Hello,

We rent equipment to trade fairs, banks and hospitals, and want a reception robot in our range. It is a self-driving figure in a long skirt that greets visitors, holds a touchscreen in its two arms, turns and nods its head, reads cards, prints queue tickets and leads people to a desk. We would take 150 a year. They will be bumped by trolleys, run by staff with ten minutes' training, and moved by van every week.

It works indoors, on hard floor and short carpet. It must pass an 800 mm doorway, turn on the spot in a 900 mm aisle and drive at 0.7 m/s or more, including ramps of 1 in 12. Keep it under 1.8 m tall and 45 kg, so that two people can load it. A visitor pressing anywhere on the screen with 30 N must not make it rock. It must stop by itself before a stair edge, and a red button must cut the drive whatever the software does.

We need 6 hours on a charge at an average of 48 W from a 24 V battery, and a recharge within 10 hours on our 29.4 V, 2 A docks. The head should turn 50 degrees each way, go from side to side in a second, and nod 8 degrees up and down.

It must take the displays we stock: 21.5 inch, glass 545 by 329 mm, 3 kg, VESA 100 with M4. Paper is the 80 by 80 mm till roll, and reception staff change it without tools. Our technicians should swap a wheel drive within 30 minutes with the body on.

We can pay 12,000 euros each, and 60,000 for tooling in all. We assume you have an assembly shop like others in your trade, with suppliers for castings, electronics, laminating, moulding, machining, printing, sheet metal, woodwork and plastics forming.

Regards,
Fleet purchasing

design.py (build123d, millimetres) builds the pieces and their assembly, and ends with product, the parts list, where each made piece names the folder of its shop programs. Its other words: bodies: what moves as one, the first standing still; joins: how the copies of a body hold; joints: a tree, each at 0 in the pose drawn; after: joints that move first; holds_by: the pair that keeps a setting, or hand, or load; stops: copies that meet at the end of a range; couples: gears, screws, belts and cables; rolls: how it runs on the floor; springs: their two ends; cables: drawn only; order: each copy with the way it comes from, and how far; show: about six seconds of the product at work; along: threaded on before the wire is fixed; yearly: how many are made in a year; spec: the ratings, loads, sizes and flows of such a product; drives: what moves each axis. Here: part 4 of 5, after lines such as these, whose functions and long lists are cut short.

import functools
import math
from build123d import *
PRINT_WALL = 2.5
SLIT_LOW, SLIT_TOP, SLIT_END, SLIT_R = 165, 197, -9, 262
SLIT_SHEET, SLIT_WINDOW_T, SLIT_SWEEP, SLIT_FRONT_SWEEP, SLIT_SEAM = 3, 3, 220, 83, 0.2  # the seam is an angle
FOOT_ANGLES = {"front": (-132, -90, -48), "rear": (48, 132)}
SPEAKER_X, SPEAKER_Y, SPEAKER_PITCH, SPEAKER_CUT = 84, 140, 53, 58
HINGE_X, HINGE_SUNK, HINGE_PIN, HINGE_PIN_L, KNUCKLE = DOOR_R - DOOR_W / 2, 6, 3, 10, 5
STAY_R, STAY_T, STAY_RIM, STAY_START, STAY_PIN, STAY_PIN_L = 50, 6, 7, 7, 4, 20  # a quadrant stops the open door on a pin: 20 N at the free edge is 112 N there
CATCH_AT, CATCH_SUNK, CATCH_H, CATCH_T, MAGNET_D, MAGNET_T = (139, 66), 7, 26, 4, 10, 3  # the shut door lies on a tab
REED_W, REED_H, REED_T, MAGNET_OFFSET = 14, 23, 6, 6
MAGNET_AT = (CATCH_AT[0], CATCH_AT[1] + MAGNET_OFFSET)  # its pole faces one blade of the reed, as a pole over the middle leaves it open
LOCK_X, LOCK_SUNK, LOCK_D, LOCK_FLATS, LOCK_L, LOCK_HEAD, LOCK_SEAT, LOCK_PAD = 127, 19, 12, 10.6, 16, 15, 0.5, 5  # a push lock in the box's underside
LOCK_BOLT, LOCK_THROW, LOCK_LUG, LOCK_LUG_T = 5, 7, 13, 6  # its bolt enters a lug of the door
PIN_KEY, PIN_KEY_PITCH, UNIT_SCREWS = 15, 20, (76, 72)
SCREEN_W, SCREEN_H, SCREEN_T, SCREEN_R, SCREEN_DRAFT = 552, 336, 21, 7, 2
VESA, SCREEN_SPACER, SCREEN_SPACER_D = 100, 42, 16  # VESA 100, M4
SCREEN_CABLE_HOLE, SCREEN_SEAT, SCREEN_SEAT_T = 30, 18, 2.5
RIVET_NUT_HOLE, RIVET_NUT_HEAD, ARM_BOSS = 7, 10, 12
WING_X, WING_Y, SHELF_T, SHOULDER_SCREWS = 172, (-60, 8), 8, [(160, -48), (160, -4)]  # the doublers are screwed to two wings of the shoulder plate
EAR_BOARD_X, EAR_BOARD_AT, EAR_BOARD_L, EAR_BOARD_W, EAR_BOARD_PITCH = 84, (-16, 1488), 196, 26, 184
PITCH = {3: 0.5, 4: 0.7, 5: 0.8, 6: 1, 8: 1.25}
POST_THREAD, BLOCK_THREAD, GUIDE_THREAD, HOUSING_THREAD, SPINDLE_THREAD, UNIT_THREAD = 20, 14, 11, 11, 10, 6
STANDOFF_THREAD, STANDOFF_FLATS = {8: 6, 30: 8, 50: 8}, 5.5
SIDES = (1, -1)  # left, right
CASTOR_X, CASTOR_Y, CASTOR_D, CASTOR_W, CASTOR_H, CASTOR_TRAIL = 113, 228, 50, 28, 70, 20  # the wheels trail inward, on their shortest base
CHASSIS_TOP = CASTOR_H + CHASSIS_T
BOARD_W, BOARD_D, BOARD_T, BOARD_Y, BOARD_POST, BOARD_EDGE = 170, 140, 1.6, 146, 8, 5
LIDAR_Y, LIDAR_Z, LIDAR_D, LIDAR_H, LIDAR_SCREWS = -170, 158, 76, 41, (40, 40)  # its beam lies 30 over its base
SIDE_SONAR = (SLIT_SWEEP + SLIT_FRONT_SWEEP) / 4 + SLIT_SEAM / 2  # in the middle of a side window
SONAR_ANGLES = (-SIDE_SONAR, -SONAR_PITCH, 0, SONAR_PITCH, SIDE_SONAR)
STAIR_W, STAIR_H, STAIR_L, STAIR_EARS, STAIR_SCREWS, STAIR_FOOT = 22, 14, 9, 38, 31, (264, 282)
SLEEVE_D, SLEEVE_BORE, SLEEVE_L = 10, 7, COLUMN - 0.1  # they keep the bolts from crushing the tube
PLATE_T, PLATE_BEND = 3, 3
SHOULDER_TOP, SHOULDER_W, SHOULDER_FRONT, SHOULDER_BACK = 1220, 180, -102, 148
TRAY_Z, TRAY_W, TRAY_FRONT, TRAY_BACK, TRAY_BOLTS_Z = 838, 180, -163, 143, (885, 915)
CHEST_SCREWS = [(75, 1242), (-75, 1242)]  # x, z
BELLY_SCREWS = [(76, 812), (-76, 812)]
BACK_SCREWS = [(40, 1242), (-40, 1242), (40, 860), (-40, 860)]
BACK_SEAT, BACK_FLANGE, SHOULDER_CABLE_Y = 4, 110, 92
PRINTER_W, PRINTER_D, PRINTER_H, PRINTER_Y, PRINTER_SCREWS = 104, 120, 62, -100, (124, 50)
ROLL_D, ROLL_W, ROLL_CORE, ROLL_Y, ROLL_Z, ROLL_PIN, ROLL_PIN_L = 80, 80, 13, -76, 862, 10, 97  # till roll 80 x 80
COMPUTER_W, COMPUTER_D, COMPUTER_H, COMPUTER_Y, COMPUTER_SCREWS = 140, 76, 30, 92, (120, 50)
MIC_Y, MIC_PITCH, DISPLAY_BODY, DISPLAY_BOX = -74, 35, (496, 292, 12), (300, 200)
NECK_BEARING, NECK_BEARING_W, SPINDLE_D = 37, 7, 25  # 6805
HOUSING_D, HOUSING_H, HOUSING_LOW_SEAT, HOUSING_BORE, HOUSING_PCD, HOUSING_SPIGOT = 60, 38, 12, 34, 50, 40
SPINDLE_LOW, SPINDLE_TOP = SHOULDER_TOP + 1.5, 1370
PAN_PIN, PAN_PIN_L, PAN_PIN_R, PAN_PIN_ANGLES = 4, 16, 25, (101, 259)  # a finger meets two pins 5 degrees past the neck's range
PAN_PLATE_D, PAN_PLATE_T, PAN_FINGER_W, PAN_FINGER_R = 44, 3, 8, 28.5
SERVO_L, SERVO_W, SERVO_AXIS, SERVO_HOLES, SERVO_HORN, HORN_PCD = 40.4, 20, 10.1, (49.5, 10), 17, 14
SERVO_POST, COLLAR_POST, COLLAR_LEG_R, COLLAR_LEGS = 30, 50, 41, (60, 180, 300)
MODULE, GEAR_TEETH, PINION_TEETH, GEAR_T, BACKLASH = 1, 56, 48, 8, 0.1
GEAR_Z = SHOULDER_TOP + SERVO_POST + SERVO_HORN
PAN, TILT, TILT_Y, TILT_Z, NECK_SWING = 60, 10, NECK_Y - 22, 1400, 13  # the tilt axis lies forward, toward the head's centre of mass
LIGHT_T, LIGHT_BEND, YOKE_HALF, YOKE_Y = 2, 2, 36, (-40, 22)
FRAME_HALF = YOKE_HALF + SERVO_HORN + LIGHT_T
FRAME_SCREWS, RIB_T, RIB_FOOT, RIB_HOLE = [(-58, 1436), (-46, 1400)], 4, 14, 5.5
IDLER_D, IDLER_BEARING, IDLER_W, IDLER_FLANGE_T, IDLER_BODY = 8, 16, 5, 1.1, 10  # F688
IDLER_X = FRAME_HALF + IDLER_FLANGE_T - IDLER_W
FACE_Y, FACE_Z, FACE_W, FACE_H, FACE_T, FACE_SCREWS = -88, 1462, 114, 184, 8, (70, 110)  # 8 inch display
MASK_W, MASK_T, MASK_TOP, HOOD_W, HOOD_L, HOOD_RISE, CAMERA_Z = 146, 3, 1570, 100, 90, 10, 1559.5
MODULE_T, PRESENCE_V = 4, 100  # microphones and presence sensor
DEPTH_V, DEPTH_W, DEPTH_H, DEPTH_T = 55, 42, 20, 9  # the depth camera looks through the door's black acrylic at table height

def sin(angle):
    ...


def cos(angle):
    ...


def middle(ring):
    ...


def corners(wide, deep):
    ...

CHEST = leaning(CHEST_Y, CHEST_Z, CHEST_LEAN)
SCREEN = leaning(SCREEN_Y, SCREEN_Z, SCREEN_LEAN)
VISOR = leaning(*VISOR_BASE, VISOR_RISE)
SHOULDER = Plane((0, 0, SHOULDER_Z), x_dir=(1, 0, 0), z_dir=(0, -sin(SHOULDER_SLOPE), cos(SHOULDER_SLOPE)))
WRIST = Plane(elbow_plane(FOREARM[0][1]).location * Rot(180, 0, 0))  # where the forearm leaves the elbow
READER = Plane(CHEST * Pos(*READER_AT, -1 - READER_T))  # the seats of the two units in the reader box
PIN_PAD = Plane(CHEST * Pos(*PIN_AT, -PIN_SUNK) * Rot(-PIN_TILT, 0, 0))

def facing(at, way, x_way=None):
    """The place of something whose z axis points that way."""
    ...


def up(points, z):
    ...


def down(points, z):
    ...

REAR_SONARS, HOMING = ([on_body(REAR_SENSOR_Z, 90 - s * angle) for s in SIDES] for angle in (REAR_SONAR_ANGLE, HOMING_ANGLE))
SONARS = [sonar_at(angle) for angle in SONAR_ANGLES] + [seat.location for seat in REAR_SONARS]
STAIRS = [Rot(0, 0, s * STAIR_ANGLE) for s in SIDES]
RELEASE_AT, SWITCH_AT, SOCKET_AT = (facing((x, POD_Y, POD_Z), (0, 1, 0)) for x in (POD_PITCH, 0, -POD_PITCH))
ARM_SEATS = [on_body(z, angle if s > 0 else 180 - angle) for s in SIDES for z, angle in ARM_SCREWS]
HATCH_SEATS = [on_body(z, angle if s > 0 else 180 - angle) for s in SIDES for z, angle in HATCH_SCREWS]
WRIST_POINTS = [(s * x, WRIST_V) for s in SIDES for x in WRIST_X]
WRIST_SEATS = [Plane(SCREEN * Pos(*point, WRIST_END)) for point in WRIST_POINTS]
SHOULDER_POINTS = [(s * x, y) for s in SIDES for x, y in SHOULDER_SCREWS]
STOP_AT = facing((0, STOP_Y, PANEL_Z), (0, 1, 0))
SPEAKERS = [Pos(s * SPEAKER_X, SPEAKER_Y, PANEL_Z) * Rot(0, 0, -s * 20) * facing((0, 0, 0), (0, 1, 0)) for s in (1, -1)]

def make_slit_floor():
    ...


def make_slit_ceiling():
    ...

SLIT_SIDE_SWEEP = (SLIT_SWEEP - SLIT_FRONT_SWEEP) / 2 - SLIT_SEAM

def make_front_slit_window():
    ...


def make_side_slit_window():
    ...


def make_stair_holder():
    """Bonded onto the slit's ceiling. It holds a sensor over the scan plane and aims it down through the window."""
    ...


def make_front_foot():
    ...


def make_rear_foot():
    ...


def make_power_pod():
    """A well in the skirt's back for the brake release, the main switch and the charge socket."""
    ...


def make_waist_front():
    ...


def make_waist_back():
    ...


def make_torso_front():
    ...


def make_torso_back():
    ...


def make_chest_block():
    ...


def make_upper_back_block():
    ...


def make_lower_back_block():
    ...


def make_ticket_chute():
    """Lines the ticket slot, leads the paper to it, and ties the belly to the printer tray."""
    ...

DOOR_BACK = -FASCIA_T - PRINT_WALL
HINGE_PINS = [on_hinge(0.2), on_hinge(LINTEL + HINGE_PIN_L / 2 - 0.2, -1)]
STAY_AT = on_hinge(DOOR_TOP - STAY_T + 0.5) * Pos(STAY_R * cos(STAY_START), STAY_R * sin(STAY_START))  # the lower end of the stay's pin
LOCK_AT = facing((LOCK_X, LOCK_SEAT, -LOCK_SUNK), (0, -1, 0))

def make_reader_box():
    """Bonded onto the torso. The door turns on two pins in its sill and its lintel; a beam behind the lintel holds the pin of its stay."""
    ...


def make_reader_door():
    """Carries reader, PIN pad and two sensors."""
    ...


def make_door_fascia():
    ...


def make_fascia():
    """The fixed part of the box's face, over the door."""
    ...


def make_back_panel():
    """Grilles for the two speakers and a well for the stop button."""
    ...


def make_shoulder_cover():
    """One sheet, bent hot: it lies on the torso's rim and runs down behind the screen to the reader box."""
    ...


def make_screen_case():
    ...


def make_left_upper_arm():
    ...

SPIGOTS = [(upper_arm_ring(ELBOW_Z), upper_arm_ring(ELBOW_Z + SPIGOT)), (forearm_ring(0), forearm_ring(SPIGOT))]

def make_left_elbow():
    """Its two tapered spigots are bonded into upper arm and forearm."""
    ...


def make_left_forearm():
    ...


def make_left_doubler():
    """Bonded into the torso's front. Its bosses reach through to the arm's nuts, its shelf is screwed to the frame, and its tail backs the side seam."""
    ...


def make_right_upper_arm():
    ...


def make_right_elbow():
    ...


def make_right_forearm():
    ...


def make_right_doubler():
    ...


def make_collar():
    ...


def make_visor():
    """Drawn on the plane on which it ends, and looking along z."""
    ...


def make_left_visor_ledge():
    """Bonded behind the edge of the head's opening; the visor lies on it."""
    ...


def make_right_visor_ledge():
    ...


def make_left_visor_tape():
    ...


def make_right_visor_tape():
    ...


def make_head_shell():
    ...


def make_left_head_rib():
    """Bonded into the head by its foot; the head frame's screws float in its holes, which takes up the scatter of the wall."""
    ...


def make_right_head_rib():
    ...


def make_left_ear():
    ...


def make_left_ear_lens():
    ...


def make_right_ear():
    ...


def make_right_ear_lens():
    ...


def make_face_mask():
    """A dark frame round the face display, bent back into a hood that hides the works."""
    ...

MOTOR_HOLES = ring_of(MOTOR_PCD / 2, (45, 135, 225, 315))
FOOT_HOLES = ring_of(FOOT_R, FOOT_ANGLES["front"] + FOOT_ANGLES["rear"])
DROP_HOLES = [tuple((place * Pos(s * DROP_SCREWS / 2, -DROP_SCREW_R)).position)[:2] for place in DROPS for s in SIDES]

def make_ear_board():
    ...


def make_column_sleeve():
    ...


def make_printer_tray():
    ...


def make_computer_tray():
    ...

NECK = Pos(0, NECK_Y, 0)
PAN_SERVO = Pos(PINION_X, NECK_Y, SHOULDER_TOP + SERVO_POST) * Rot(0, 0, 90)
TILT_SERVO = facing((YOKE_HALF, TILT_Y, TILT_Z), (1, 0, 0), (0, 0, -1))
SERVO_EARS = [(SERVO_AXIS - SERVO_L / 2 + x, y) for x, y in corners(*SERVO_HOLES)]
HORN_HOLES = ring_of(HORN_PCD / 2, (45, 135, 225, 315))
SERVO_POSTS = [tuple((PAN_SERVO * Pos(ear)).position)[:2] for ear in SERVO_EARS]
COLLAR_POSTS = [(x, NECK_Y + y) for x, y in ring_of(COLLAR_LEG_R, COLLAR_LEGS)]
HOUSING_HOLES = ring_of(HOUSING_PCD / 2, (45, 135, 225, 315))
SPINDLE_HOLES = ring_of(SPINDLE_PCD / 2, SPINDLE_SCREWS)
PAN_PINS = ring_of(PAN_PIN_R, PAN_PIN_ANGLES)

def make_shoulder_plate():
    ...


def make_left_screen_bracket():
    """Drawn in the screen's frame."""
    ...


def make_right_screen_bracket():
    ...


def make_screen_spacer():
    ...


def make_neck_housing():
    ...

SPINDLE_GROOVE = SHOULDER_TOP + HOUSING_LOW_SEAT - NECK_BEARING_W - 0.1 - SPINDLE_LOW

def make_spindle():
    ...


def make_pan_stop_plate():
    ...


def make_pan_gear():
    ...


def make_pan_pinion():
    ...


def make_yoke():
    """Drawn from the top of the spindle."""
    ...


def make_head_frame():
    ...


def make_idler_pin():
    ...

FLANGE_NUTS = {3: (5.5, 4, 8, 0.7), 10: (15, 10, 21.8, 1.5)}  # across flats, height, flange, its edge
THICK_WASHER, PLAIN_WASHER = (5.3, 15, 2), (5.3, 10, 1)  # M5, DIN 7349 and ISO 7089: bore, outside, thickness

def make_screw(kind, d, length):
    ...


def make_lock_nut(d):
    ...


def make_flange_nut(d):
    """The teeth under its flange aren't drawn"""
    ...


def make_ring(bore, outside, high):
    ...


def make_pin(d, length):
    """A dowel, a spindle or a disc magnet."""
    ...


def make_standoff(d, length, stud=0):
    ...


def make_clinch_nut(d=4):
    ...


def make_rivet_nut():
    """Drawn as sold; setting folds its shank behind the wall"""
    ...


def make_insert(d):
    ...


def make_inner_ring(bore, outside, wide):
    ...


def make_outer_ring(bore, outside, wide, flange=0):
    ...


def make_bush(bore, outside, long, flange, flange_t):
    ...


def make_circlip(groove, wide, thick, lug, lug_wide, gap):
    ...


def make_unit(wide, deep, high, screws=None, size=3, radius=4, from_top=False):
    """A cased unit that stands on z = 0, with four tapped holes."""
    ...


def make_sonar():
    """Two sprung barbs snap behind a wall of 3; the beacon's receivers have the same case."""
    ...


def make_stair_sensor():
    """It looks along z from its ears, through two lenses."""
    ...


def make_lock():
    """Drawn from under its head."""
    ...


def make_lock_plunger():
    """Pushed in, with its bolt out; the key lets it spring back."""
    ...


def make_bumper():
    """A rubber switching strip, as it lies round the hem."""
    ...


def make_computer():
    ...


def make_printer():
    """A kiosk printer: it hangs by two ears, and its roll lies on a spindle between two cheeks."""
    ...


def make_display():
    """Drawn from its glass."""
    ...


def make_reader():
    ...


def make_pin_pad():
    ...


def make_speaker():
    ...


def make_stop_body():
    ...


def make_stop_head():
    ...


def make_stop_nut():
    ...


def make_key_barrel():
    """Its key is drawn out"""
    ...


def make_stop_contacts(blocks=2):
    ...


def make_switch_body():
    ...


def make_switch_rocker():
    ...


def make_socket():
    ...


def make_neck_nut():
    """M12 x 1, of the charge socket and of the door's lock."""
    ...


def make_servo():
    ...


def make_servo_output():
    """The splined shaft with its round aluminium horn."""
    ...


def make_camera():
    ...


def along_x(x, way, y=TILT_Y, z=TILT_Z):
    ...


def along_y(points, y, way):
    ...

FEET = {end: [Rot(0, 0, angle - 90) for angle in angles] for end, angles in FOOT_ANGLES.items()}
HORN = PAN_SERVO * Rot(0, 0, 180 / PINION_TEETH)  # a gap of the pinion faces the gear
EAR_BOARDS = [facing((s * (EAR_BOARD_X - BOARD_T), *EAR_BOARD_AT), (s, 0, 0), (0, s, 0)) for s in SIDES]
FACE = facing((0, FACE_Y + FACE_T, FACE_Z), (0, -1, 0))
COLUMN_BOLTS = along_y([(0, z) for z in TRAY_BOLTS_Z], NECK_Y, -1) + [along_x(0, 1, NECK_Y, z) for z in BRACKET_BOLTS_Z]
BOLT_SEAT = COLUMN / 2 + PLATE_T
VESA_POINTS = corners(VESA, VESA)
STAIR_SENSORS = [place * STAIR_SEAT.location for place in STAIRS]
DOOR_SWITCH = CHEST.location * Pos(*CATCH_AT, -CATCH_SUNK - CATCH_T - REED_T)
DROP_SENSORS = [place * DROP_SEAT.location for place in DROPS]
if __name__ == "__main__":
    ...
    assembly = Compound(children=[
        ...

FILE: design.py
        make_bumper(),  # Bumper-1
        Pos(0, 0, SLIT_LOW - SLIT_SHEET) * make_slit_floor(),  # Slit floor-1
        Pos(0, 0, SLIT_TOP) * make_slit_ceiling(),  # Slit ceiling-1
        Rot(0, 0, -SLIT_FRONT_SWEEP / 2) * make_front_slit_window(),  # Front slit window-1
        *[Rot(0, 0, s * SIDE_SONAR - SLIT_SIDE_SWEEP / 2) * make_side_slit_window() for s in SIDES],  # Side slit window
        *[place * make_sonar() for place in SONARS],  # Sonar
        *[place * make_stair_holder() for place in STAIRS],  # Stair holder
        *[place * make_stair_sensor() for place in STAIR_SENSORS],  # Stair sensor
        *[place * seat * make_screw("TAPPING", 2.9, 9.5) for place in STAIR_SENSORS for seat in down([(s * STAIR_SCREWS / 2, 0) for s in SIDES], -2)],  # Stair sensor screw
        *[seat.location * make_sonar() for seat in HOMING],  # Homing receiver
        *[place * make_front_foot() for place in FEET["front"]],  # Front skirt foot
        *[place * make_rear_foot() for place in FEET["rear"]],  # Rear skirt foot
        *[place * make_insert(5) for place in down(FOOT_HOLES, CHASSIS_TOP)],  # Foot insert
        *[place * make_ring(*THICK_WASHER) for place in down(FOOT_HOLES, CASTOR_H)],  # Foot washer
        *[place * make_screw("ISO7380", 5, 12) for place in down(FOOT_HOLES, CASTOR_H - THICK_WASHER[2])],  # Foot screw
        make_power_pod(),  # Power pod-1
        SWITCH_AT * make_switch_body(),  # Main switch-1
        SWITCH_AT * make_switch_rocker(),  # Main switch rocker-1
        RELEASE_AT * make_stop_body(),  # Brake release-1
        RELEASE_AT * make_key_barrel(),  # Brake release barrel-1
        RELEASE_AT * make_stop_nut(),  # Brake release nut-1
        RELEASE_AT * make_stop_contacts(3),  # Brake release contacts-1
        SOCKET_AT * make_socket(),  # Charge socket-1
        SOCKET_AT * Pos(0, 0, -6.3) * make_neck_nut(),  # Charge socket nut-1
        make_waist_front(),  # Waist front-1
        make_waist_back(),  # Waist back-1
        make_printer_tray(),  # Printer tray-1
        make_computer_tray(),  # Computer tray-1
        *[place * Pos(0, 0, -SLEEVE_L / 2) * make_column_sleeve() for place in COLUMN_BOLTS],  # Column sleeve
        *[place * Pos(0, 0, BOLT_SEAT) * make_screw("ISO4762", 6, 75) for place in COLUMN_BOLTS],  # Column bolt
        *[place * Pos(0, 0, -BOLT_SEAT) * Rot(180, 0, 0) * make_lock_nut(6) for place in COLUMN_BOLTS],  # Column nut
        Pos(0, PRINTER_Y, TRAY_Z - PLATE_T - PRINTER_H) * make_printer(),  # Ticket printer-1
        *[Pos(0, PRINTER_Y) * place * make_screw("ISO7380", 4, 8) for place in up(corners(*PRINTER_SCREWS), TRAY_Z)],  # Printer screw
        along_x(-ROLL_PIN_L / 2, 1, ROLL_Y, ROLL_Z) * make_pin(ROLL_PIN, ROLL_PIN_L),  # Roll spindle-1
        along_x(-ROLL_W / 2, 1, ROLL_Y, ROLL_Z - (ROLL_CORE - ROLL_PIN) / 2) * make_ring(ROLL_CORE, ROLL_D, ROLL_W),  # Paper roll-1
        Pos(0, COMPUTER_Y, TRAY_Z) * make_computer(),  # Computer-1
        *[Pos(0, COMPUTER_Y) * place * make_screw("ISO7380", 4, 8) for place in down(corners(*COMPUTER_SCREWS), TRAY_Z - PLATE_T)],  # Computer screw
        SCREEN.location * make_left_screen_bracket(),  # Left screen bracket-1
        SCREEN.location * make_right_screen_bracket(),  # Right screen bracket-1
        SCREEN.location * make_screen_case(),  # Screen case-1
        SCREEN.location * make_display(),  # Touchscreen-1
        *[SCREEN.location * place * make_screen_spacer() for place in down(VESA_POINTS, -SCREEN_T)],  # Screen spacer
        *[SCREEN.location * place * make_screw("ISO4762", 4, 55) for place in down(VESA_POINTS, -SCREEN_T - SCREEN_SPACER - PLATE_T)],  # Screen screw
        make_shoulder_plate(),  # Shoulder plate-1
        *[place * make_clinch_nut() for place in along_y(BACK_SCREWS[:2], SHOULDER_BACK - PLATE_T, -1) + along_y(BACK_SCREWS[2:], TRAY_BACK - PLATE_T, -1)],  # Back nut
        make_torso_front(),  # Torso front-1
        make_chest_block(),  # Chest block-1
        make_ticket_chute(),  # Ticket chute-1
        *[place * make_screw("TAPPING", 4.2, 13) for place in along_y(CHEST_SCREWS, SHOULDER_FRONT + PLATE_T, 1) + along_y(BELLY_SCREWS, TRAY_FRONT + PLATE_T, 1)],  # Torso screw
        CHEST.location * make_reader_box(),  # Reader box-1
        CHEST.location * make_fascia(),  # Fascia-1
        CHEST.location * make_reader_door(),  # Reader door-1
        CHEST.location * make_door_fascia(),  # Door fascia-1
        *[CHEST.location * place * make_pin(HINGE_PIN, HINGE_PIN_L) for place in HINGE_PINS],  # Door pin
        CHEST.location * STAY_AT * make_pin(STAY_PIN, STAY_PIN_L),  # Stay pin-1
        CHEST.location * Pos(*MAGNET_AT, -CATCH_SUNK) * make_pin(MAGNET_D, MAGNET_T),  # Door magnet-1
        DOOR_SWITCH * make_unit(REED_W, REED_H, REED_T, radius=1),  # Door switch-1
        CHEST.location * LOCK_AT * make_lock(),  # Door lock-1
        CHEST.location * LOCK_AT * make_lock_plunger(),  # Door lock plunger-1
        CHEST.location * LOCK_AT * Pos(0, 0, -LOCK_PAD) * Rot(180, 0, 0) * make_neck_nut(),  # Door lock nut-1
        READER.location * make_reader(),  # Card reader-1
        *[READER.location * place * make_screw("ISO7380", 3, 6) for place in down(corners(*UNIT_SCREWS), -PRINT_WALL)],  # Reader screw
        PIN_PAD.location * make_pin_pad(),  # PIN pad-1
        *[PIN_PAD.location * place * make_flange_nut(3) for place in down(corners(*UNIT_SCREWS), -PRINT_WALL)],  # PIN pad nut
        CHEST.location * Pos(0, PRESENCE_V, DOOR_BACK - MODULE_T) * make_unit(36, 16, MODULE_T, radius=1),  # Presence sensor-1
        CHEST.location * Pos(0, DEPTH_V, DOOR_BACK - DEPTH_T) * make_unit(DEPTH_W, DEPTH_H, DEPTH_T, radius=2),  # Depth camera-1
        make_left_doubler(),  # Left doubler-1
        make_right_doubler(),  # Right doubler-1
        make_left_upper_arm(),  # Left upper arm-1
        make_right_upper_arm(),  # Right upper arm-1
        make_left_elbow(),  # Left elbow-1
        make_right_elbow(),  # Right elbow-1
        WRIST.location * make_left_forearm(),  # Left forearm-1
        WRIST.location * make_right_forearm(),  # Right forearm-1
        *[seat.location * Rot(180, 0, 0) * make_rivet_nut() for seat in ARM_SEATS],  # Arm nut
        *[seat.offset(-ARM_BOSS).location * Rot(180, 0, 0) * make_screw("ISO4762", 5, 25) for seat in ARM_SEATS],  # Arm screw
        *[seat.location * make_rivet_nut() for seat in WRIST_SEATS],  # Wrist nut
        *[SCREEN.location * place * make_ring(*THICK_WASHER) for place in up(WRIST_POINTS, SCREEN_SEAT_T - SCREEN_T)],  # Wrist washer
        *[SCREEN.location * place * make_screw("ISO7380", 5, 20) for place in up(WRIST_POINTS, SCREEN_SEAT_T - SCREEN_T + THICK_WASHER[2])],  # Wrist screw
        *[place * make_clinch_nut(5) for place in down(SHOULDER_POINTS, SHOULDER_TOP - PLATE_T)],  # Shoulder nut

        *[place * make_ring(*THICK_WASHER) for place in up(SHOULDER_POINTS, SHOULDER_TOP + SHELF_T)],  # Shoulder washer
        *[place * make_screw("ISO4762", 5, 16) for place in up(SHOULDER_POINTS, SHOULDER_TOP + SHELF_T + THICK_WASHER[2])],  # Shoulder screw
        make_torso_back(),  # Torso back-1
        make_upper_back_block(),  # Upper back block-1
        make_lower_back_block(),  # Lower back block-1
        *[place * make_screw("ISO7380", 4, 10) for place in along_y(BACK_SCREWS[:2], SHOULDER_BACK + BACK_SEAT, 1) + along_y(BACK_SCREWS[2:], TRAY_BACK + BACK_SEAT, 1)],  # Back screw
        make_back_panel(),  # Back panel-1
        *[place * make_speaker() for place in SPEAKERS],  # Speaker
        *[place * hole * make_screw("TAPPING", 2.9, 9.5) for place in SPEAKERS for hole in down(corners(SPEAKER_PITCH, SPEAKER_PITCH), -2)],  # Speaker screw
        STOP_AT * make_stop_body(),  # Stop button body-1
        STOP_AT * make_stop_head(),  # Stop button head-1
        STOP_AT * Pos(0, 0, -1) * make_stop_nut(),  # Stop button nut-1
        STOP_AT * make_stop_contacts(),  # Stop button contacts-1
        make_shoulder_cover(),  # Shoulder cover-1
        SHOULDER.location * Pos(0, MIC_Y, -MODULE_T) * make_unit(3 * MIC_PITCH + 16, 14, MODULE_T, radius=2),  # Microphone array-1
        NECK * make_collar(),  # Collar-1
        *[place * make_standoff(3, COLLAR_POST) for place in up(COLLAR_POSTS, SHOULDER_TOP)],  # Collar post
        *[place * make_screw("ISO4762", 3, 10) for place in up(COLLAR_POSTS, SHOULDER_TOP + COLLAR_POST + 4)],  # Collar screw
        *[place * make_standoff(3, SERVO_POST) for place in up(SERVO_POSTS, SHOULDER_TOP)],  # Servo post
        *[place * make_screw("ISO10642", 3, 8) for place in down(SERVO_POSTS + COLLAR_POSTS, SHOULDER_TOP - PLATE_T)],  # Standoff screw
        NECK * Pos(0, 0, SHOULDER_TOP) * make_neck_housing(),  # Neck housing-1
        *[NECK * place * make_screw("ISO4762", 4, 12) for place in down(HOUSING_HOLES, SHOULDER_TOP - PLATE_T)],  # Housing screw
        *[NECK * Pos(0, 0, SHOULDER_TOP + z - NECK_BEARING_W) * make_inner_ring(SPINDLE_D, NECK_BEARING, NECK_BEARING_W) for z in (HOUSING_LOW_SEAT, HOUSING_H)],  # Neck bearing inner ring
        *[NECK * Pos(0, 0, SHOULDER_TOP + z - NECK_BEARING_W) * make_outer_ring(SPINDLE_D, NECK_BEARING, NECK_BEARING_W) for z in (HOUSING_LOW_SEAT, HOUSING_H)],  # Neck bearing outer ring
        NECK * Pos(0, 0, SPINDLE_LOW) * make_spindle(),  # Neck spindle-1
        NECK * Pos(0, 0, SPINDLE_LOW + SPINDLE_GROOVE - 1.25) * make_circlip(23.9, 3, 1.2, 4.4, 4, 4.2),  # Spindle circlip-1
        *[NECK * place * make_pin(PAN_PIN, PAN_PIN_L) for place in up(PAN_PINS, SHOULDER_TOP + HOUSING_H - PAN_PIN_L / 2)],  # Pan stop pin
        NECK * Pos(0, 0, GEAR_Z - PAN_PLATE_T) * make_pan_stop_plate(),  # Pan stop plate-1
        NECK * Pos(0, 0, GEAR_Z) * make_pan_gear(),  # Pan gear-1
        *[NECK * place * make_screw("ISO4762", 3, 20) for place in down(SPINDLE_HOLES, GEAR_Z - PAN_PLATE_T)],  # Gear screw
        PAN_SERVO * make_servo(),  # Pan servo-1
        HORN * make_servo_output(),  # Pan servo output-1
        *[place * make_screw("ISO7380", 3, 8) for place in up(SERVO_POSTS, SHOULDER_TOP + SERVO_POST + 2.5)],  # Pan servo screw
        HORN * Pos(0, 0, SERVO_HORN) * make_pan_pinion(),  # Pan pinion-1
        *[HORN * place * make_screw("ISO4762", 3, 12) for place in up(HORN_HOLES, SERVO_HORN + GEAR_T)],  # Pinion screw
        NECK * Pos(0, 0, SPINDLE_TOP) * make_yoke(),  # Yoke-1
        *[NECK * place * make_screw("ISO4762", 3, 10) for place in up(SPINDLE_HOLES, SPINDLE_TOP + LIGHT_T)],  # Yoke screw
        NECK * Pos(0, 0, SPINDLE_TOP + LIGHT_T) * make_bush(16, 18, 12, 24, 1),  # Cable bush-1
        TILT_SERVO * make_servo(),  # Tilt servo-1
        TILT_SERVO * make_servo_output(),  # Tilt servo output-1
        *[TILT_SERVO * place * make_screw("ISO7380", 3, 10) for place in up(SERVO_EARS, 2.5)],  # Tilt servo screw
        *[TILT_SERVO * place * make_lock_nut(3) for place in down(SERVO_EARS, -LIGHT_T)],  # Tilt servo nut
        *[TILT_SERVO * place * make_screw("ISO7380", 3, 6) for place in up(HORN_HOLES, SERVO_HORN + LIGHT_T)],  # Horn screw
        along_x(LIGHT_T - YOKE_HALF, 1) * make_clinch_nut(),  # Idler nut-1
        along_x(-YOKE_HALF, -1) * make_idler_pin(),  # Idler pin-1
        along_x(-IDLER_X, -1) * make_inner_ring(IDLER_D, IDLER_BEARING, IDLER_W),  # Idler bearing inner ring-1
        along_x(-IDLER_X, -1) * make_outer_ring(IDLER_D, IDLER_BEARING, IDLER_W, IDLER_FLANGE_T),  # Idler bearing outer ring-1
        along_x(-IDLER_X - IDLER_W, -1) * make_ring(4.3, 9, 0.8),  # Idler washer-1
        along_x(-IDLER_X - IDLER_W - 0.8, -1) * make_screw("ISO4762", 4, 25),  # Idler screw-1
        make_head_frame(),  # Head frame-1
        *[along_x(s * (FRAME_HALF - LIGHT_T), -s, y, z) * make_clinch_nut() for s in SIDES for y, z in FRAME_SCREWS],  # Frame nut
        *[along_x(s * (FRAME_HALF + RIB_T), s, y, z) * make_screw("ISO7380", 4, 8) for s in SIDES for y, z in FRAME_SCREWS],  # Frame screw
        FACE * make_unit(FACE_W, FACE_H, FACE_T, FACE_SCREWS),  # Face display-1
        *[FACE * place * make_screw("ISO7380", 3, 6) for place in down(corners(*FACE_SCREWS), -LIGHT_T)],  # Face screw
        make_face_mask(),  # Face mask-1
        facing((0, FACE_Y, CAMERA_Z), (0, -1, 0)) * make_camera(),  # Camera-1
        make_left_head_rib(),  # Left head rib-1
        make_right_head_rib(),  # Right head rib-1
        make_head_shell(),  # Head shell-1
        VISOR.location * make_left_visor_ledge(),  # Left visor ledge-1
        VISOR.location * make_right_visor_ledge(),  # Right visor ledge-1
        VISOR.location * make_left_visor_tape(),  # Left visor tape-1
        VISOR.location * make_right_visor_tape(),  # Right visor tape-1
        VISOR.location * make_visor(),  # Visor-1
        make_left_ear(),  # Left ear-1
        make_right_ear(),  # Right ear-1
        make_left_ear_lens(),  # Left ear lens-1
        make_right_ear_lens(),  # Right ear lens-1
        *[place * make_ear_board() for place in EAR_BOARDS],  # Ear board
        *[place * Pos(s * EAR_BOARD_PITCH / 2, 0) * Rot(180, 0, 0) * make_screw("TAPPING", 2.9, 9.5) for place in EAR_BOARDS for s in SIDES],  # Ear board screw
    ])


# ---------------------------------------------------------------- the product
WHITE, RED, BLACK, TEAL, CYAN, ZINC = "#eeeeee paint", "#d8343a paint", "black paint", "#12465c paint", "#7fe0ff plastic", "zinc steel"
ALUMINIUM, SHEET, STAINLESS, BAR = "aluminium 6061-T6", "aluminium 5052-H32", "stainless steel 304", "stainless steel 303"
MADE = {
    ("ABS", WHITE): ["Skirt front", "Skirt back", "Skirt hatch", "Left side panel", "Right side panel", "Base front", "Slit floor", "Slit ceiling", "Torso front", "Torso back", "Screen case"],
    ("ABS", RED): ["Hem", "Arch frame", "Waist front", "Waist back"],
    ("ABS", "black plastic"): ["Shoulder cover", "Face mask"],
    ("acrylic", "black plastic"): ["Fascia", "Door fascia"],  # a black that lets infrared through
    ("acrylic", "#77777c plastic"): ["Front slit window", "Side slit window"],
    ("acrylic", "clear"): ["Visor"],
    ("PA12", WHITE): ["Collar", "Back panel", "Power pod", "Reader box"],
    ("PA6", WHITE): ["Left upper arm", "Right upper arm", "Left forearm", "Right forearm", "Head shell"],
    ("PA12", RED): ["Left elbow", "Right elbow", "Front skirt foot", "Rear skirt foot"],
    ("PA12", BLACK): ["Ticket chute", "Reader door", "Drop holder", "Stair holder"],
    ("PA12", TEAL): ["Left ear", "Right ear"],
    ("PA12", "white plastic"): ["Chest block", "Upper back block", "Lower back block", "Left doubler", "Right doubler", "Dock block", "Left head rib", "Right head rib",
                                "Left hatch rail", "Right hatch rail", "Left visor ledge", "Right visor ledge"],
    ("resin", CYAN): ["Left ear lens", "Right ear lens"],
    (STAINLESS, "stainless steel"): ["Chassis plate", "Drive plate", "Left swing arm", "Right swing arm", "Bearing cap", "Pan stop plate", "Battery tray", "Battery strap"],
    (BAR, "stainless steel"): ["Pivot pin", "Spring guide", "Axle", "Wheel spacer", "Idler pin"],
    ("spring steel", "steel"): ["Suspension spring"],
    ("wear steel 450 HB", BLACK): ["Cross tie"],
    (SHEET, "aluminium"): ["Deck", "Lidar bridge", "Printer tray", "Computer tray", "Shoulder plate", "Left screen bracket", "Right screen bracket", "Yoke", "Head frame"],
    (ALUMINIUM, "aluminium"): ["Pivot block", "Deck post", "Hub", "Spring cap", "Column", "Column flange", "Column sleeve", "Screen spacer", "Neck housing", "Neck spindle"],
    ("acetal (POM)", "white plastic"): ["Pan gear", "Pan pinion"],
    ("brass C260", "nickel"): ["Dock contact"],
    ("foam", "black rubber"): ["Battery pad"],
    ("FR4", "green"): ["Chassis board", "Ear board"],
}
STANDARD = {
    "ISO4762 M3x10": ["Collar screw", "Yoke screw"], "ISO4762 M3x12": ["Pinion screw"], "ISO4762 M3x20": ["Gear screw"], "ISO4762 M4x55": ["Screen screw"],
    "ISO4762 M4x12": ["Dock screw", "Housing screw"], "ISO4762 M4x25": ["Idler screw"], "ISO4762 M4x50": ["Hub screw"], "ISO4762 M5x10": ["Flange screw"], "ISO4762 M5x16": ["Shoulder screw"],
    "ISO4762 M6x16": ["Block screw", "Guide screw"], "ISO4762 M6x75": ["Column bolt"], "ISO4762 M8x20": ["Post screw"],
    "ISO7380 M3x6": ["Lidar screw", "Board screw", "Reader screw", "Horn screw", "Face screw"], "ISO7380 M3x8": ["Pan servo screw"], "ISO7380 M3x10": ["Tilt servo screw"],
    "ISO7380 M4x8": ["Strap screw", "Printer screw", "Computer screw", "Frame screw"], "ISO7380 M4x10": ["Back screw", "Bridge screw", "Drive screw", "Hatch screw"], "ISO7380 M5x12": ["Cap screw", "Foot screw"], "ISO7380 M5x20": ["Wrist screw"],
    "ISO10642 M3x8": ["Standoff screw"], "ISO4026 M5x6": ["Set screw"], "ISO4762 M5x12": ["Tie bolt"], "ISO7089 M5": ["Tie washer"],
    "TAPPING 2.9x9.5": ["Contact screw", "Speaker screw", "Ear board screw", "Drop sensor screw", "Stair sensor screw"], "TAPPING 2.9x13": ["Drop holder screw"], "TAPPING 4.2x13": ["Torso screw"], "ISO4762 M5x25": ["Arm screw"],
    "ISO10511 M3": ["Tilt servo nut"], "ISO7040 M6": ["Column nut"], "ISO7040 M8": ["Pivot nut", "Wheel nut"],
    "ISO2338 3x10": ["Door pin"], "ISO2338 4x16": ["Pan stop pin"], "ISO2338 4x20": ["Stay pin"], "MAGNET 10x3": ["Door magnet"], "CLINCH M5": ["Shoulder nut"],
    "ISO7089 M4": ["Idler washer"], "CLINCH M4": ["Back nut", "Idler nut", "Frame nut", "Bridge nut"], "INSERT M5x8": ["Foot insert"], "INSERT M4x8": ["Hatch insert"],
    "BEARING 6901": ["Wheel bearing inner ring", "Wheel bearing outer ring"], "BEARING 6805": ["Neck bearing inner ring", "Neck bearing outer ring"],
}
GEAR_MOTOR = "planetary gear motor 42 mm, 24 V, 110 rpm, 2.7 N m, encoder"
SERVO = "digital servo 40 x 20 with round aluminium horn, 6 V, 180 deg, 2 N m"
CASTOR = "swivel castor, stem or bolt hole 50 x 28, M10 x 15, 40 kg"
WHEEL = "drive wheel 150 x 48, rubber tyre, 12 mm keyed bore"
STOP = "emergency stop button 22 mm, 40 mm head, twist release, 2 NC"
SWITCH = "round rocker switch, hole 23, on-off, 16 A 250 V"
RELEASE = "panel key switch 22 mm, 2 positions, maintained, key comes out only at rest, 3 NC, 10 A"
LOCK = "push lock M12 x 16 with nut, bolt 5 with 7 of throw, 2 keys"
SOCKET = "DC charge socket 5.5 x 2.5 with M12 neck and nut, 30 V 5 A"
SPRINGY = {"flexible": True}
IDLER = "flanged ball bearing F688, 8 x 16 x 5"


def threads(male, d, start, end, points=((0, 0),), pitch=None):
    return [{"male": male, "d": d, "pitch": pitch or PITCH[d], "from": [x, y, start], "to": [x, y, end]} for x, y in points]


def bought(name, material, finish, grams, tapped=None):
    return {"bought": name, "material": material, "finish": finish, "grams": grams, **({"threads": tapped} if tapped else {})}


def standoff(d, length, stud, grams):
    kind = f"male-female hexagon standoff M{d} x {length} + {stud}," if stud else f"hexagon standoff M{d} x {length}, female-female,"
    lower = threads(True, d, 0, -stud) if stud else threads(False, d, 0, STANDOFF_THREAD[length])
    return bought(f"{kind} {STANDOFF_FLATS} across flats, brass", "brass", "brass", grams, lower + threads(False, d, length, length - STANDOFF_THREAD[length]))


UNITS = {
    "Castor head": bought(CASTOR, ZINC, ZINC, 37, threads(True, 10, 0, 15, pitch=1.5)),
    "Castor fork": bought(CASTOR, ZINC, ZINC, 68),
    "Castor wheel": bought(CASTOR, "rubber", "black rubber", 50),
    "Castor nut": bought("serrated flange nut M10, class 8, zinc plated, DIN 6923", ZINC, ZINC, 13, threads(False, 10, 0, FLANGE_NUTS[10][1], pitch=1.5)),
    "PIN pad nut": bought("serrated flange nut M3, zinc plated", ZINC, ZINC, 0.7, threads(False, 3, 0, FLANGE_NUTS[3][1])),
    "Pivot bush": bought("flanged sintered bush 12 x 18 x 12, flange 24 x 3", "sintered bronze", "bronze", 15),
    "Pivot circlip": bought("shaft circlip DIN 471 12 x 1, groove 11.5 x 1.1", "spring steel", "blackened steel", 0.5) | SPRINGY,
    "Spindle circlip": bought("shaft circlip DIN 471 25 x 1.2, groove 23.9 x 1.3", "spring steel", "blackened steel", 1.9) | SPRINGY,
    "Gearbox": bought(GEAR_MOTOR, "steel", "steel", 350, threads(False, 4, 0, -8, MOTOR_HOLES)),
    "Wheel motor": bought(GEAR_MOTOR, "steel", ZINC, 352),
    "Gearbox shaft": bought(GEAR_MOTOR, "steel", "steel", 11.8),
    "Wheel key": bought("parallel key DIN6885 A 4 x 4 x 10, steel C45", "steel C45", "steel", 1.2),
    "Wheel washer": bought("thick washer DIN 7349 M8, 8.4 x 21 x 4", ZINC, ZINC, 9),
    "Wheel centre": bought(WHEEL, "aluminium", "aluminium", 260),
    "Tyre": bought(WHEEL, "rubber", "black rubber", 480),
    "Battery": bought("lithium polymer battery pack 24 V 12 Ah, 7 cells, in a hard case, with protection board and thermistor", "battery", "#2050a0 plastic", 2500),
    "Lidar": bought("360 degree lidar, 12 m, 5 V 2 W, UART", "PC", "black plastic", 190, threads(False, 3, 0, UNIT_THREAD, corners(*LIDAR_SCREWS))),
    "Sonar": bought("snap-in ultrasonic range sensor 12 mm with sprung barbs, 2 m, 5 V 0.1 W", "ABS", "#77777c plastic", 6),
    "Homing receiver": bought("snap-in infrared receiver 12 mm with sprung barbs, 38 kHz, for a dock's beacon, 5 V 0.01 W", "ABS", "black plastic", 4),
    "Drop sensor": bought("time-of-flight range module with settable address, 1.3 m, I2C, 5 V 0.1 W", "FR4", "black plastic", 2),
    "Stair sensor": bought("single-point lidar module with settable address, 2 deg beam, 8 m, 100 Hz, I2C, 5 V 0.35 W", "ABS", "black plastic", 5),
    "Bumper": bought("self-adhesive rubber switching strip 32 x 5, 1870 long, two zones, each ended by 8k2, 5 V 0.01 W", "rubber", "#d8343a rubber", 260),
    **dict.fromkeys(("Foot washer", "Shoulder washer", "Wrist washer"), bought("thick washer DIN 7349 M5, 5.3 x 15 x 2", ZINC, ZINC, 2.4)),
    "Board standoff": standoff(3, BOARD_POST, 6, 1.8),
    "Servo post": standoff(3, SERVO_POST, 0, 5.6),
    "Collar post": standoff(3, COLLAR_POST, 0, 10),
    **dict.fromkeys(("Arm nut", "Wrist nut"), bought("blind rivet nut M5, flat head, sheet 0.5-3, steel", ZINC, ZINC, 2, threads(False, 5, -6.5, -12))),
    "Grommet": bought("push-in rubber grommet, 25 mm hole, 20 mm bore, 3 mm wall", "rubber", "black rubber", 3) | SPRINGY,
    "Edge strip": bought("rubber edge strip, U section for 3 mm sheet, 225 long", "rubber", "black rubber", 4) | SPRINGY,
    "Cable bush": bought("flanged plain bush 16 x 18 x 12, flange 24, plastic", "PA6", "grey plastic", 1),
    "Main switch": bought(SWITCH, "PA6", "black plastic", 6),
    "Main switch rocker": bought(SWITCH, "PC", "black plastic", 2.5),
    "Brake release": bought(RELEASE, "PA6", "black plastic", 14, threads(True, 22, -13, -0.5, pitch=1.5)),
    "Brake release barrel": bought(RELEASE, "zinc", "chrome", 16),
    "Brake release nut": bought(RELEASE, "PA6", "grey plastic", 4, threads(False, 22, -8, -2, pitch=1.5)),
    "Brake release contacts": bought(RELEASE, "PA6", "grey plastic", 40),
    "Door lock": bought(LOCK, "zinc", "chrome", 7, threads(True, LOCK_D, -LOCK_L, 0, pitch=1)),
    "Door lock plunger": bought(LOCK, "brass", "nickel", 8),
    "Door lock nut": bought(LOCK, "brass", "nickel", 2.1, threads(False, LOCK_D, 0, 4.3, pitch=1)),
    "Door switch": bought("flat reed switch 23 x 14 x 6 with lead, normally open, 10 W, 0.5 A", "ABS", "black plastic", 4),
    "Charge socket": bought(SOCKET, "PA6", "black plastic", 2.6, threads(True, 12, -14, 0, pitch=1)),
    "Charge socket nut": bought(SOCKET, "brass", "nickel", 2.1, threads(False, 12, 0, 4.3, pitch=1)),
    "Ticket printer": bought("thermal kiosk printer 80 mm with cutter, roll holder and self-feeding inlet, 12 V 25 W, USB", "ABS", "black plastic", 520, threads(False, 4, PRINTER_H, PRINTER_H - UNIT_THREAD, corners(*PRINTER_SCREWS))),
    "Roll spindle": bought("paper spindle 10 x 97 for a kiosk printer", "acetal (POM)", "white plastic", 11),
    "Paper roll": bought("thermal till roll 80 x 80, core 13", "paper", "white plastic", 330) | {"prop": True},
    "Computer": bought("fanless Android computer, 2 GB, Wi-Fi, amplifier, 12 V 8 W", "aluminium", "dark grey paint", 380, threads(False, 4, 0, UNIT_THREAD, corners(*COMPUTER_SCREWS))),
    "Touchscreen": bought("21.5 inch capacitive touch display, open frame, VESA 100, 12 V 18 W", "glass", "#050505 plastic", 3000, threads(False, 4, SCREEN_SEAT_T - SCREEN_T, SCREEN_SEAT_T - SCREEN_T + 10, VESA_POINTS)),
    "Card reader": bought("contactless ID and bank card reader, 5 V 1 W, USB", "ABS", "black plastic", 120, threads(False, 3, 0, UNIT_THREAD, corners(*UNIT_SCREWS))),
    "PIN pad": bought("metal PIN pad, 16 keys, 5 V 0.5 W, USB", STAINLESS, "stainless steel", 380, threads(True, 3, 0, -9, corners(*UNIT_SCREWS))),
    "Presence sensor": bought("24 GHz presence sensor module, 5 m, 5 V 0.4 W", "FR4", "green", 4),
    "Depth camera": bought("time-of-flight depth camera module, 70 x 60 deg, 2.5 m, 5 V 1 W, USB", "FR4", "black plastic", 10),
    "Microphone array": bought("linear array of four microphones, 5 V 0.5 W, USB", "FR4", "black plastic", 12),
    "Speaker": bought("loudspeaker 66 mm with gasket, holes 53 x 53, 4 ohm, 5 W", "steel", "black paint", 138),
    "Stop button body": bought(STOP, "PA6", "yellow plastic", 14, threads(True, 22, -13, -0.5, pitch=1.5)),
    "Stop button head": bought(STOP, "PA6", "red plastic", 14),
    "Stop button nut": bought(STOP, "PA6", "grey plastic", 4, threads(False, 22, -8, -2, pitch=1.5)),
    "Stop button contacts": bought(STOP, "PA6", "grey plastic", 28),
    **{f"{axis} servo": bought(SERVO, "PA6", "black plastic", 56) for axis in ("Pan", "Tilt")},
    **{f"{axis} servo output": bought(SERVO, "aluminium", "aluminium", 5, threads(False, 3, SERVO_HORN, SERVO_HORN - 4, HORN_HOLES)) for axis in ("Pan", "Tilt")},
    **dict.fromkeys(("Left visor tape", "Right visor tape"), bought("double-sided acrylic foam tape 0.64 thick, cut to shape", "foam", "grey rubber", 2)),
    "Idler bearing inner ring": bought(IDLER, "bearing steel", "steel", 1.5),
    "Idler bearing outer ring": bought(IDLER, "bearing steel", "steel", 3),
    "Face display": bought("8 inch LCD module, 800 x 1280, 5 V 2.5 W", "glass", "#c9a48f plastic", 190, threads(False, 3, 0, UNIT_THREAD, corners(*FACE_SCREWS))),
    "Camera": bought("USB camera module, 2 megapixels, 5 V 0.7 W", "FR4", "black plastic", 4),
}


def each(name, last, first=1):
    return [f"{name}-{k}" for k in range(first, last + 1)]


def share(k, **counts):
    """The copies that the left (0) or right (1) side has of these pieces."""
    return [copy for name, n in counts.items() for copy in each(name.replace("_", " "), n * (k + 1), n * k + 1)]


def put(copies, way=(0, 0, 1), travel=40):
    return {"put": [copies] if isinstance(copies, str) else copies, "from": list(way), "travel": travel}


def group(name, *steps):
    return {"group": name, "steps": [{"put": [steps[0]]}, *steps[1:]]}


def cable(d, *way, body="frame", finish="black rubber"):
    """Along these points; a point may come with its direction, and a name changes the body that holds the rest."""
    points, through = [(Vector(p[0]), Vector(p[1])) if len(p) == 2 else (Vector(p), None) for p in way if not isinstance(p, str)], []
    for item in way:
        if isinstance(item, str):
            body = item
            continue
        k = len(through)
        point, heading = points[k]
        heading = heading or (point - points[k - 1][0]).normalized() + (points[k + 1][0] - point).normalized()
        through.append([body, [round(v, 1) for v in point], [round(v, 3) for v in heading.normalized()]])
    return {"d": d, "finish": finish, "through": through}


LEFT, RIGHT, FRONT, BACK, ABOVE, BELOW = (1, 0, 0), (-1, 0, 0), (0, -1, 0), (0, 1, 0), (0, 0, 1), (0, 0, -1)
HANDS = (("left", "Left", 1), ("right", "Right", -1))
SKIRT_FEET = [(end.capitalize(), k + 1) for end, angles in FOOT_ANGLES.items() for k in range(len(angles))]


def drive_steps(k, hand, s):
    out, back = (s, 0, 0), (-s, 0, 0)
    one = lambda name: f"{name}-{k + 1}"
    rings = lambda n: [f"Wheel bearing {ring} ring-{2 * k + n}" for ring in ("inner", "outer")]
    return [
        group(f"{hand} hub", one("Hub"), put(one("Axle"), back, 90), put(rings(1), out, 50), put(rings(2), out, 50)),
        group(f"{hand} block", one("Pivot block"), put(f"Pivot bush-{2 * k + 1}", out), put(f"Pivot bush-{2 * k + 2}", back)),
        group(f"{hand} swing arm", f"{hand} swing arm-1", put([one("Gearbox"), one("Wheel motor"), one("Gearbox shaft")], back), put(f"@{hand} hub", out), put(one("Bearing cap"), out, 50),
              put(share(k, Hub_screw=4), out, 60), put(share(k, Set_screw=2)), put(one("Wheel spacer"), out), put(one("Wheel key")), put([one("Wheel centre"), one("Tyre")], out, 70),
              put(one("Wheel washer"), out), put(one("Wheel nut"), out), put(one("Pivot pin"), back), put(one("Pivot nut"), out), put(f"@{hand} block", back, 60), put(one("Pivot circlip"), back)),
        group(f"{hand} drive", one("Drive plate"), put(one("Spring guide")), put(one("Guide screw"), BELOW), put(f"@{hand} swing arm", ABOVE, 130), put(share(k, Block_screw=4), BELOW),
              put(one("Suspension spring"), ABOVE, 60), put(one("Spring cap")), put(one("Cap screw"))),
        put(f"@{hand} drive", BELOW, 130), put(share(k, Drive_screw=6), BELOW),
    ]


def drop_steps(k, way):
    return [group(f"drop sensor {k}", f"Drop holder-{k}", put(f"Drop sensor-{k}", way), put(share(k - 1, Drop_sensor_screw=2), way)), put(f"@drop sensor {k}", BELOW)]


def arm_steps(k, hand, s):
    ways = [(middle(tip) - middle(root)).normalized() for root, tip in SPIGOTS]
    return [group(f"{hand} arm", f"{hand} elbow-1", *[put(f"{hand} {limb}-1", (s * way.X, way.Y, way.Z)) for limb, way in zip(("upper arm", "forearm"), ways)],
                  *[put(f"Arm nut-{n + 1}", -ARM_SEATS[n].z_dir, 20) for n in (2 * k, 2 * k + 1)], put(share(k, Wrist_nut=2), SCREEN.z_dir))]


def ear_steps(k, hand, s):
    return [group(f"{hand} ear", f"{hand} ear-1", put(f"{hand} ear lens-1", (s, 0, 0)), put(f"Ear board-{k + 1}", (-s, 0, 0)), put(share(k, Ear_board_screw=2), (-s, 0, 0))),
            put(f"@{hand} ear", (s, 0, 0))]


ORDER = [
    {"put": ["Chassis plate-1"]},
    *[put([f"Castor {part}-{k}" for part in ("head", "fork", "wheel")], BELOW) for k in range(1, 5)], put(each("Castor nut", 4)),
    *[step for k, (_, hand, s) in enumerate(HANDS) for step in drive_steps(k, hand, s)],
    put("Cross tie-1", BELOW), put(each("Tie washer", 4), BELOW), put(each("Tie bolt", 4), BELOW),
    *[step for k, place in enumerate(DROP_SENSORS, 1) for step in drop_steps(k, Plane(place).z_dir)], put(each("Drop holder screw", len(DROP_HOLES))),
    group("dock", "Dock block-1", put(each("Dock contact", 2), BELOW), put(each("Contact screw", 4), BELOW)), put("@dock", BELOW), put(each("Dock screw", 2), BELOW),
    put("Battery tray-1"), put("Battery pad-1"), put("Battery-1"), put("Battery pad-2"), put("Battery strap-1", ABOVE, 90), put(each("Strap screw", 4)),
    group("lidar", "Lidar bridge-1", put(each("Bridge nut", 4)), put("Lidar-1"), put(each("Lidar screw", 4), BELOW, 100)), put("@lidar"), put(each("Bridge screw", 4), BELOW),
    put(each("Deck post", 4)), put(each("Post screw", 4), BELOW),
    group("column", "Column-1", put("Column flange-1", BELOW), put("Column flange-2"), put(each("Grommet", 3), BACK), put("Deck-1", BELOW), put(each("Flange screw", 4), BELOW),
          put(each("Edge strip", 2)), put(each("Board standoff", 6)), put("Chassis board-1"), put(each("Board screw", 6))),
    put("@column"), put(each("Post screw", 8, 5)),
    group("pod", "Power pod-1", put(["Main switch-1", "Main switch rocker-1"], BACK, 60), put(["Brake release-1", "Brake release barrel-1"], BACK, 60), put("Brake release nut-1", FRONT),
          put("Brake release contacts-1", FRONT), put("Charge socket-1", BACK, 60), put("Charge socket nut-1", FRONT)),
    *[group(f"stair sensor {k + 1}", f"Stair holder-{k + 1}", put(f"Stair sensor-{k + 1}", -Plane(place).z_dir), put(share(k, Stair_sensor_screw=2), -Plane(place).z_dir)) for k, place in enumerate(STAIR_SENSORS)],
    group("slit", "Slit floor-1", put("Front slit window-1"), put(each("Side slit window", 2)), put("Slit ceiling-1"), put("@stair sensor 1"), put("@stair sensor 2"),
          *[put(f"Sonar-{k + 1}", (sin(angle), -cos(angle), 0)) for k, angle in enumerate(SONAR_ANGLES)]),
    group("hatch", "Skirt hatch-1", *[put(name, seat.z_dir) for name, seat in zip(each("Sonar", 7, 6) + each("Homing receiver", 2), REAR_SONARS + HOMING)]),
    group("hem", "Hem-1", put("Bumper-1", BELOW)),
    *[group(f"{end} foot {k}", f"{end} skirt foot-{k}", put(f"Foot insert-{n}", BELOW)) for n, (end, k) in enumerate(SKIRT_FEET, 1)],
    *[group(f"{hand} rail", f"{hand} hatch rail-1", *[put(f"Hatch insert-{n + 1}", HATCH_SEATS[n].z_dir) for n in (2 * k, 2 * k + 1)]) for k, (_, hand, _) in enumerate(HANDS)],
    group("skirt", "Skirt back-1", put("@pod", FRONT), put("@Left rail", FRONT), put("@Right rail", FRONT), put("Waist back-1", FRONT, 200), put(each("Arch frame", 2), FRONT, 300), put("Waist front-1", FRONT), put("Skirt front-1", FRONT, 300),
          put("Left side panel-1", LEFT, 120), put("Right side panel-1", RIGHT, 120), put("@slit", BELOW, 130), put("Base front-1", FRONT),
          *[put(f"@{end} foot {k}", BELOW, 130) for end, k in SKIRT_FEET], put("@hem", BELOW, 60)),
    put("@skirt", ABOVE, 1200), put(each("Foot washer", 5), BELOW), put(each("Foot screw", 5), BELOW), put("@hatch", BACK), *[put(f"Hatch screw-{n}", seat.z_dir) for n, seat in enumerate(HATCH_SEATS, 1)],
    group("printer", "Printer tray-1", put("Ticket printer-1", BELOW), put(each("Printer screw", 4))),
    group("computer", "Computer tray-1", put(each("Back nut", 4, 3), FRONT), put("Computer-1", ABOVE, 100), put(each("Computer screw", 4), BELOW)),
    put(each("Column sleeve", 2), FRONT, 70), put("@printer", FRONT), put("@computer", BACK), put(each("Column bolt", 2), FRONT, 90), put(each("Column nut", 2), BACK),
    group("roll", "Paper roll-1", put("Roll spindle-1", LEFT, 100)), put("@roll", ABOVE, 70),
    put(each("Column sleeve", 4, 3), LEFT, 70), put("Left screen bracket-1", LEFT), put("Right screen bracket-1", RIGHT), put(each("Column bolt", 4, 3), LEFT, 90), put(each("Column nut", 4, 3), RIGHT),
    group("spindle", "Neck spindle-1", put("Pan gear-1", BELOW, 70), put("Pan stop plate-1", BELOW, 70), put(each("Gear screw", 3), BELOW), put(["Neck bearing inner ring-2", "Neck bearing outer ring-2"], BELOW, 50)),
    group("housing", "Neck housing-1", put(["Neck bearing inner ring-1", "Neck bearing outer ring-1"], BELOW), put(each("Pan stop pin", 2)), put("@spindle", ABOVE, 50), put("Spindle circlip-1", BELOW)),
    group("shoulders", "Shoulder plate-1", put(each("Back nut", 2), FRONT), put(each("Shoulder nut", 4), BELOW), put("Grommet-4"), put("@housing"), put(each("Housing screw", 4), BELOW), put(each("Servo post", 4) + each("Collar post", 3)),
          put(each("Standoff screw", 7), BELOW), put(["Pan servo-1", "Pan servo output-1"], ABOVE, 60), put(each("Pan servo screw", 4)), put("Pan pinion-1"), put(each("Pinion screw", 4))),
    put("@shoulders"), put(each("Flange screw", 8, 5)),
    group("door", "Reader door-1", put("Card reader-1", READER.z_dir), put(each("Reader screw", 4), -READER.z_dir, 120),
          {"put": ["PIN pad-1"], "path": [list(PIN_PAD.z_dir * 10), list(CHEST.z_dir * 40)]}, put(each("PIN pad nut", 4), -PIN_PAD.z_dir, 120), put(["Presence sensor-1", "Depth camera-1", "Door magnet-1"], -CHEST.z_dir),
          put("Door fascia-1", CHEST.z_dir)),

    group("reader box", "Reader box-1", put("Fascia-1", CHEST.z_dir), put("Door switch-1", -CHEST.z_dir), put(["Door lock-1", "Door lock plunger-1"], -CHEST.y_dir), put("Door lock nut-1", CHEST.y_dir),
          {**put("@door", CHEST.z_dir, 80), "aside": {"Door lock plunger-1": list(CHEST.y_dir * -LOCK_THROW)}},  # unlocked
          put("Door pin-1", -CHEST.y_dir, 15), put("Door pin-2", CHEST.y_dir, 18), put("Stay pin-1", CHEST.y_dir, STAY_PIN_L)),
    *[step for k, (_, hand, s) in enumerate(HANDS) for step in arm_steps(k, hand, s)],
    group("chest", "Torso front-1", put("Chest block-1", BACK), put("Ticket chute-1", BACK), put("@reader box", FRONT, 120), put("Left doubler-1", RIGHT), put("Right doubler-1", LEFT),
          put("@Left arm", LEFT, 60), put("@Right arm", RIGHT, 60), *[put(f"Arm screw-{n + 1}", -seat.z_dir) for n, seat in enumerate(ARM_SEATS)]),
    put("@chest", FRONT, 260), put(each("Torso screw", 4), BACK), put(each("Shoulder washer", 4)), put(each("Shoulder screw", 4)),
    group("cover", "Shoulder cover-1", put("Collar-1", ABOVE, 60), put("Microphone array-1", BELOW)), put("@cover", ABOVE, 400), put(each("Collar screw", 3), ABOVE, 110),
    group("screen", "Screen case-1", put(each("Screen spacer", 4), -SCREEN.z_dir)), put("@screen", SCREEN.z_dir, 80), put(each("Wrist washer", 4), SCREEN.z_dir), put(each("Wrist screw", 4), SCREEN.z_dir),
    put("Touchscreen-1", SCREEN.z_dir), put(each("Screen screw", 4), -SCREEN.z_dir),
    group("back panel", "Back panel-1", *[step for k, place in enumerate(SPEAKERS) for step in (put(f"Speaker-{k + 1}", -Plane(place).z_dir), put(share(k, Speaker_screw=4), -Plane(place).z_dir))],
          put(["Stop button body-1", "Stop button head-1"], BACK, 60), put("Stop button nut-1", FRONT), put("Stop button contacts-1", FRONT)),
    group("back", "Torso back-1", put(["Upper back block-1", "Lower back block-1"], FRONT), put("@back panel", FRONT, 60)), put("@back", BACK, 200), put(each("Back screw", 4), BACK),
    group("yoke", "Yoke-1", put("Idler nut-1", LEFT, 15)), put("@yoke"), put(each("Yoke screw", 3), ABOVE, 80), put("Cable bush-1"),
    put(["Tilt servo-1", "Tilt servo output-1"], LEFT), put(each("Tilt servo screw", 4), LEFT), put(each("Tilt servo nut", 4), RIGHT, 15),
    group("face", "Head frame-1", put(each("Frame nut", 2), RIGHT), put(each("Frame nut", 4, 3), LEFT), put("Face display-1", FRONT), put(each("Face screw", 4), BACK)),
    group("mask", "Face mask-1", put("Camera-1", BACK)),
    group("head", "Head shell-1", *[{"put": [f"{hand} visor ledge-1"], "path": [[-s * 40, 0, 0], list(VISOR.z_dir * 130)]} for _, hand, s in HANDS],
          *[{"put": [f"{hand} head rib-1"], "path": [[0, 0, 60], [s * 70, 0, 0]]} for _, hand, s in HANDS],
          put("@face", VISOR.z_dir, 260), put(each("Frame screw", 2), LEFT, 50), put(each("Frame screw", 4, 3), RIGHT, 50),
          put(["Idler bearing inner ring-1", "Idler bearing outer ring-1"], RIGHT, 50), put("Idler pin-1", LEFT, 25), put("@mask", VISOR.z_dir, 150), put(["Left visor tape-1", "Right visor tape-1"], VISOR.z_dir, 130), put("Visor-1", VISOR.z_dir, 130)),
    {"put": ["@head"], "path": [[0, 1 - NECK_SWING, 0], [0, 0, 130]]}, put(each("Horn screw", 4), LEFT, 50), put("Idler washer-1", RIGHT, 50), put("Idler screw-1", RIGHT, 70),
    *[step for k, (_, hand, s) in enumerate(HANDS) for step in ear_steps(k, hand, s)],
]

BONDS = {
    "Waist front-1": ["Skirt front-1", "Waist back-1"],
    "Waist back-1": ["Skirt back-1"],
    "Arch frame-1": ["Skirt front-1", "Skirt back-1", "Left side panel-1"],
    "Arch frame-2": ["Skirt front-1", "Skirt back-1", "Right side panel-1"],
    **{window: ["Slit floor-1", "Slit ceiling-1"] for window in ("Front slit window-1", *each("Side slit window", 2))},
    "Slit ceiling-1": ["Skirt front-1", *each("Stair holder", 2)],
    "Slit floor-1": ["Base front-1", *each("Front skirt foot", 3)],
    "Base front-1": ["Front skirt foot-2"],
    "Skirt back-1": [*each("Rear skirt foot", 2), "Power pod-1", "Left hatch rail-1", "Right hatch rail-1"],
    "Left side panel-1": ["Front skirt foot-3", "Rear skirt foot-1"],
    "Right side panel-1": ["Front skirt foot-1", "Rear skirt foot-2"],
    "Hem-1": ["Left side panel-1", "Right side panel-1", "Skirt back-1", "Base front-1", *[f"{end} skirt foot-{k}" for end, k in SKIRT_FEET], "Bumper-1"],
    "Torso front-1": ["Chest block-1", "Ticket chute-1", "Reader box-1", "Left doubler-1", "Right doubler-1"],
    "Torso back-1": ["Upper back block-1", "Lower back block-1", "Back panel-1"],
    # with retaining compound
    "Neck spindle-1": ["Cable bush-1", "Neck bearing inner ring-1"], "Neck housing-1": ["Neck bearing outer ring-2"], "Head frame-1": ["Idler bearing outer ring-1"],
    **{f"{hand} visor tape-1": ["Visor-1", f"{hand} visor ledge-1"] for _, hand, _ in HANDS},
    # with polyurethane, on primed nylon
    "Head shell-1": ["Left head rib-1", "Right head rib-1", "Left visor ledge-1", "Right visor ledge-1"],
    **{f"{hand} elbow-1": [f"{hand} upper arm-1", f"{hand} forearm-1"] for _, hand, _ in HANDS},
    **{f"{hand} ear-1": [f"{hand} ear lens-1"] for _, hand, _ in HANDS},
    # pads, fascia, mask and the small modules are held by adhesive tape
    "Battery tray-1": ["Battery pad-1"],
    "Battery-1": ["Battery pad-2"],
    "Reader box-1": ["Fascia-1", "Door switch-1", "Stay pin-1"],
    "Reader door-1": ["Door fascia-1", "Presence sensor-1", "Depth camera-1", "Door magnet-1", *each("Door pin", 2)],
    "Shoulder cover-1": ["Collar-1", "Microphone array-1"],
    "Face mask-1": ["Face display-1", "Camera-1"],
}
PRESSED = {
    **{f"Pivot block-{k + 1}": share(k, Pivot_bush=2) for k in (0, 1)},
    # the knurled inserts are melted in
    **{f"{end} skirt foot-{k}": [f"Foot insert-{n}"] for n, (end, k) in enumerate(SKIRT_FEET, 1)},
    **{f"{hand} hatch rail-1": share(k, Hatch_insert=2) for k, (_, hand, _) in enumerate(HANDS)},
    "Lidar bridge-1": each("Bridge nut", 4), "Shoulder plate-1": each("Back nut", 2) + each("Shoulder nut", 4), "Computer tray-1": each("Back nut", 4, 3), "Yoke-1": ["Idler nut-1"],
    "Head frame-1": each("Frame nut", 4), "Neck housing-1": ["Neck bearing outer ring-1", *each("Pan stop pin", 2)], "Neck spindle-1": ["Neck bearing inner ring-2"],
}
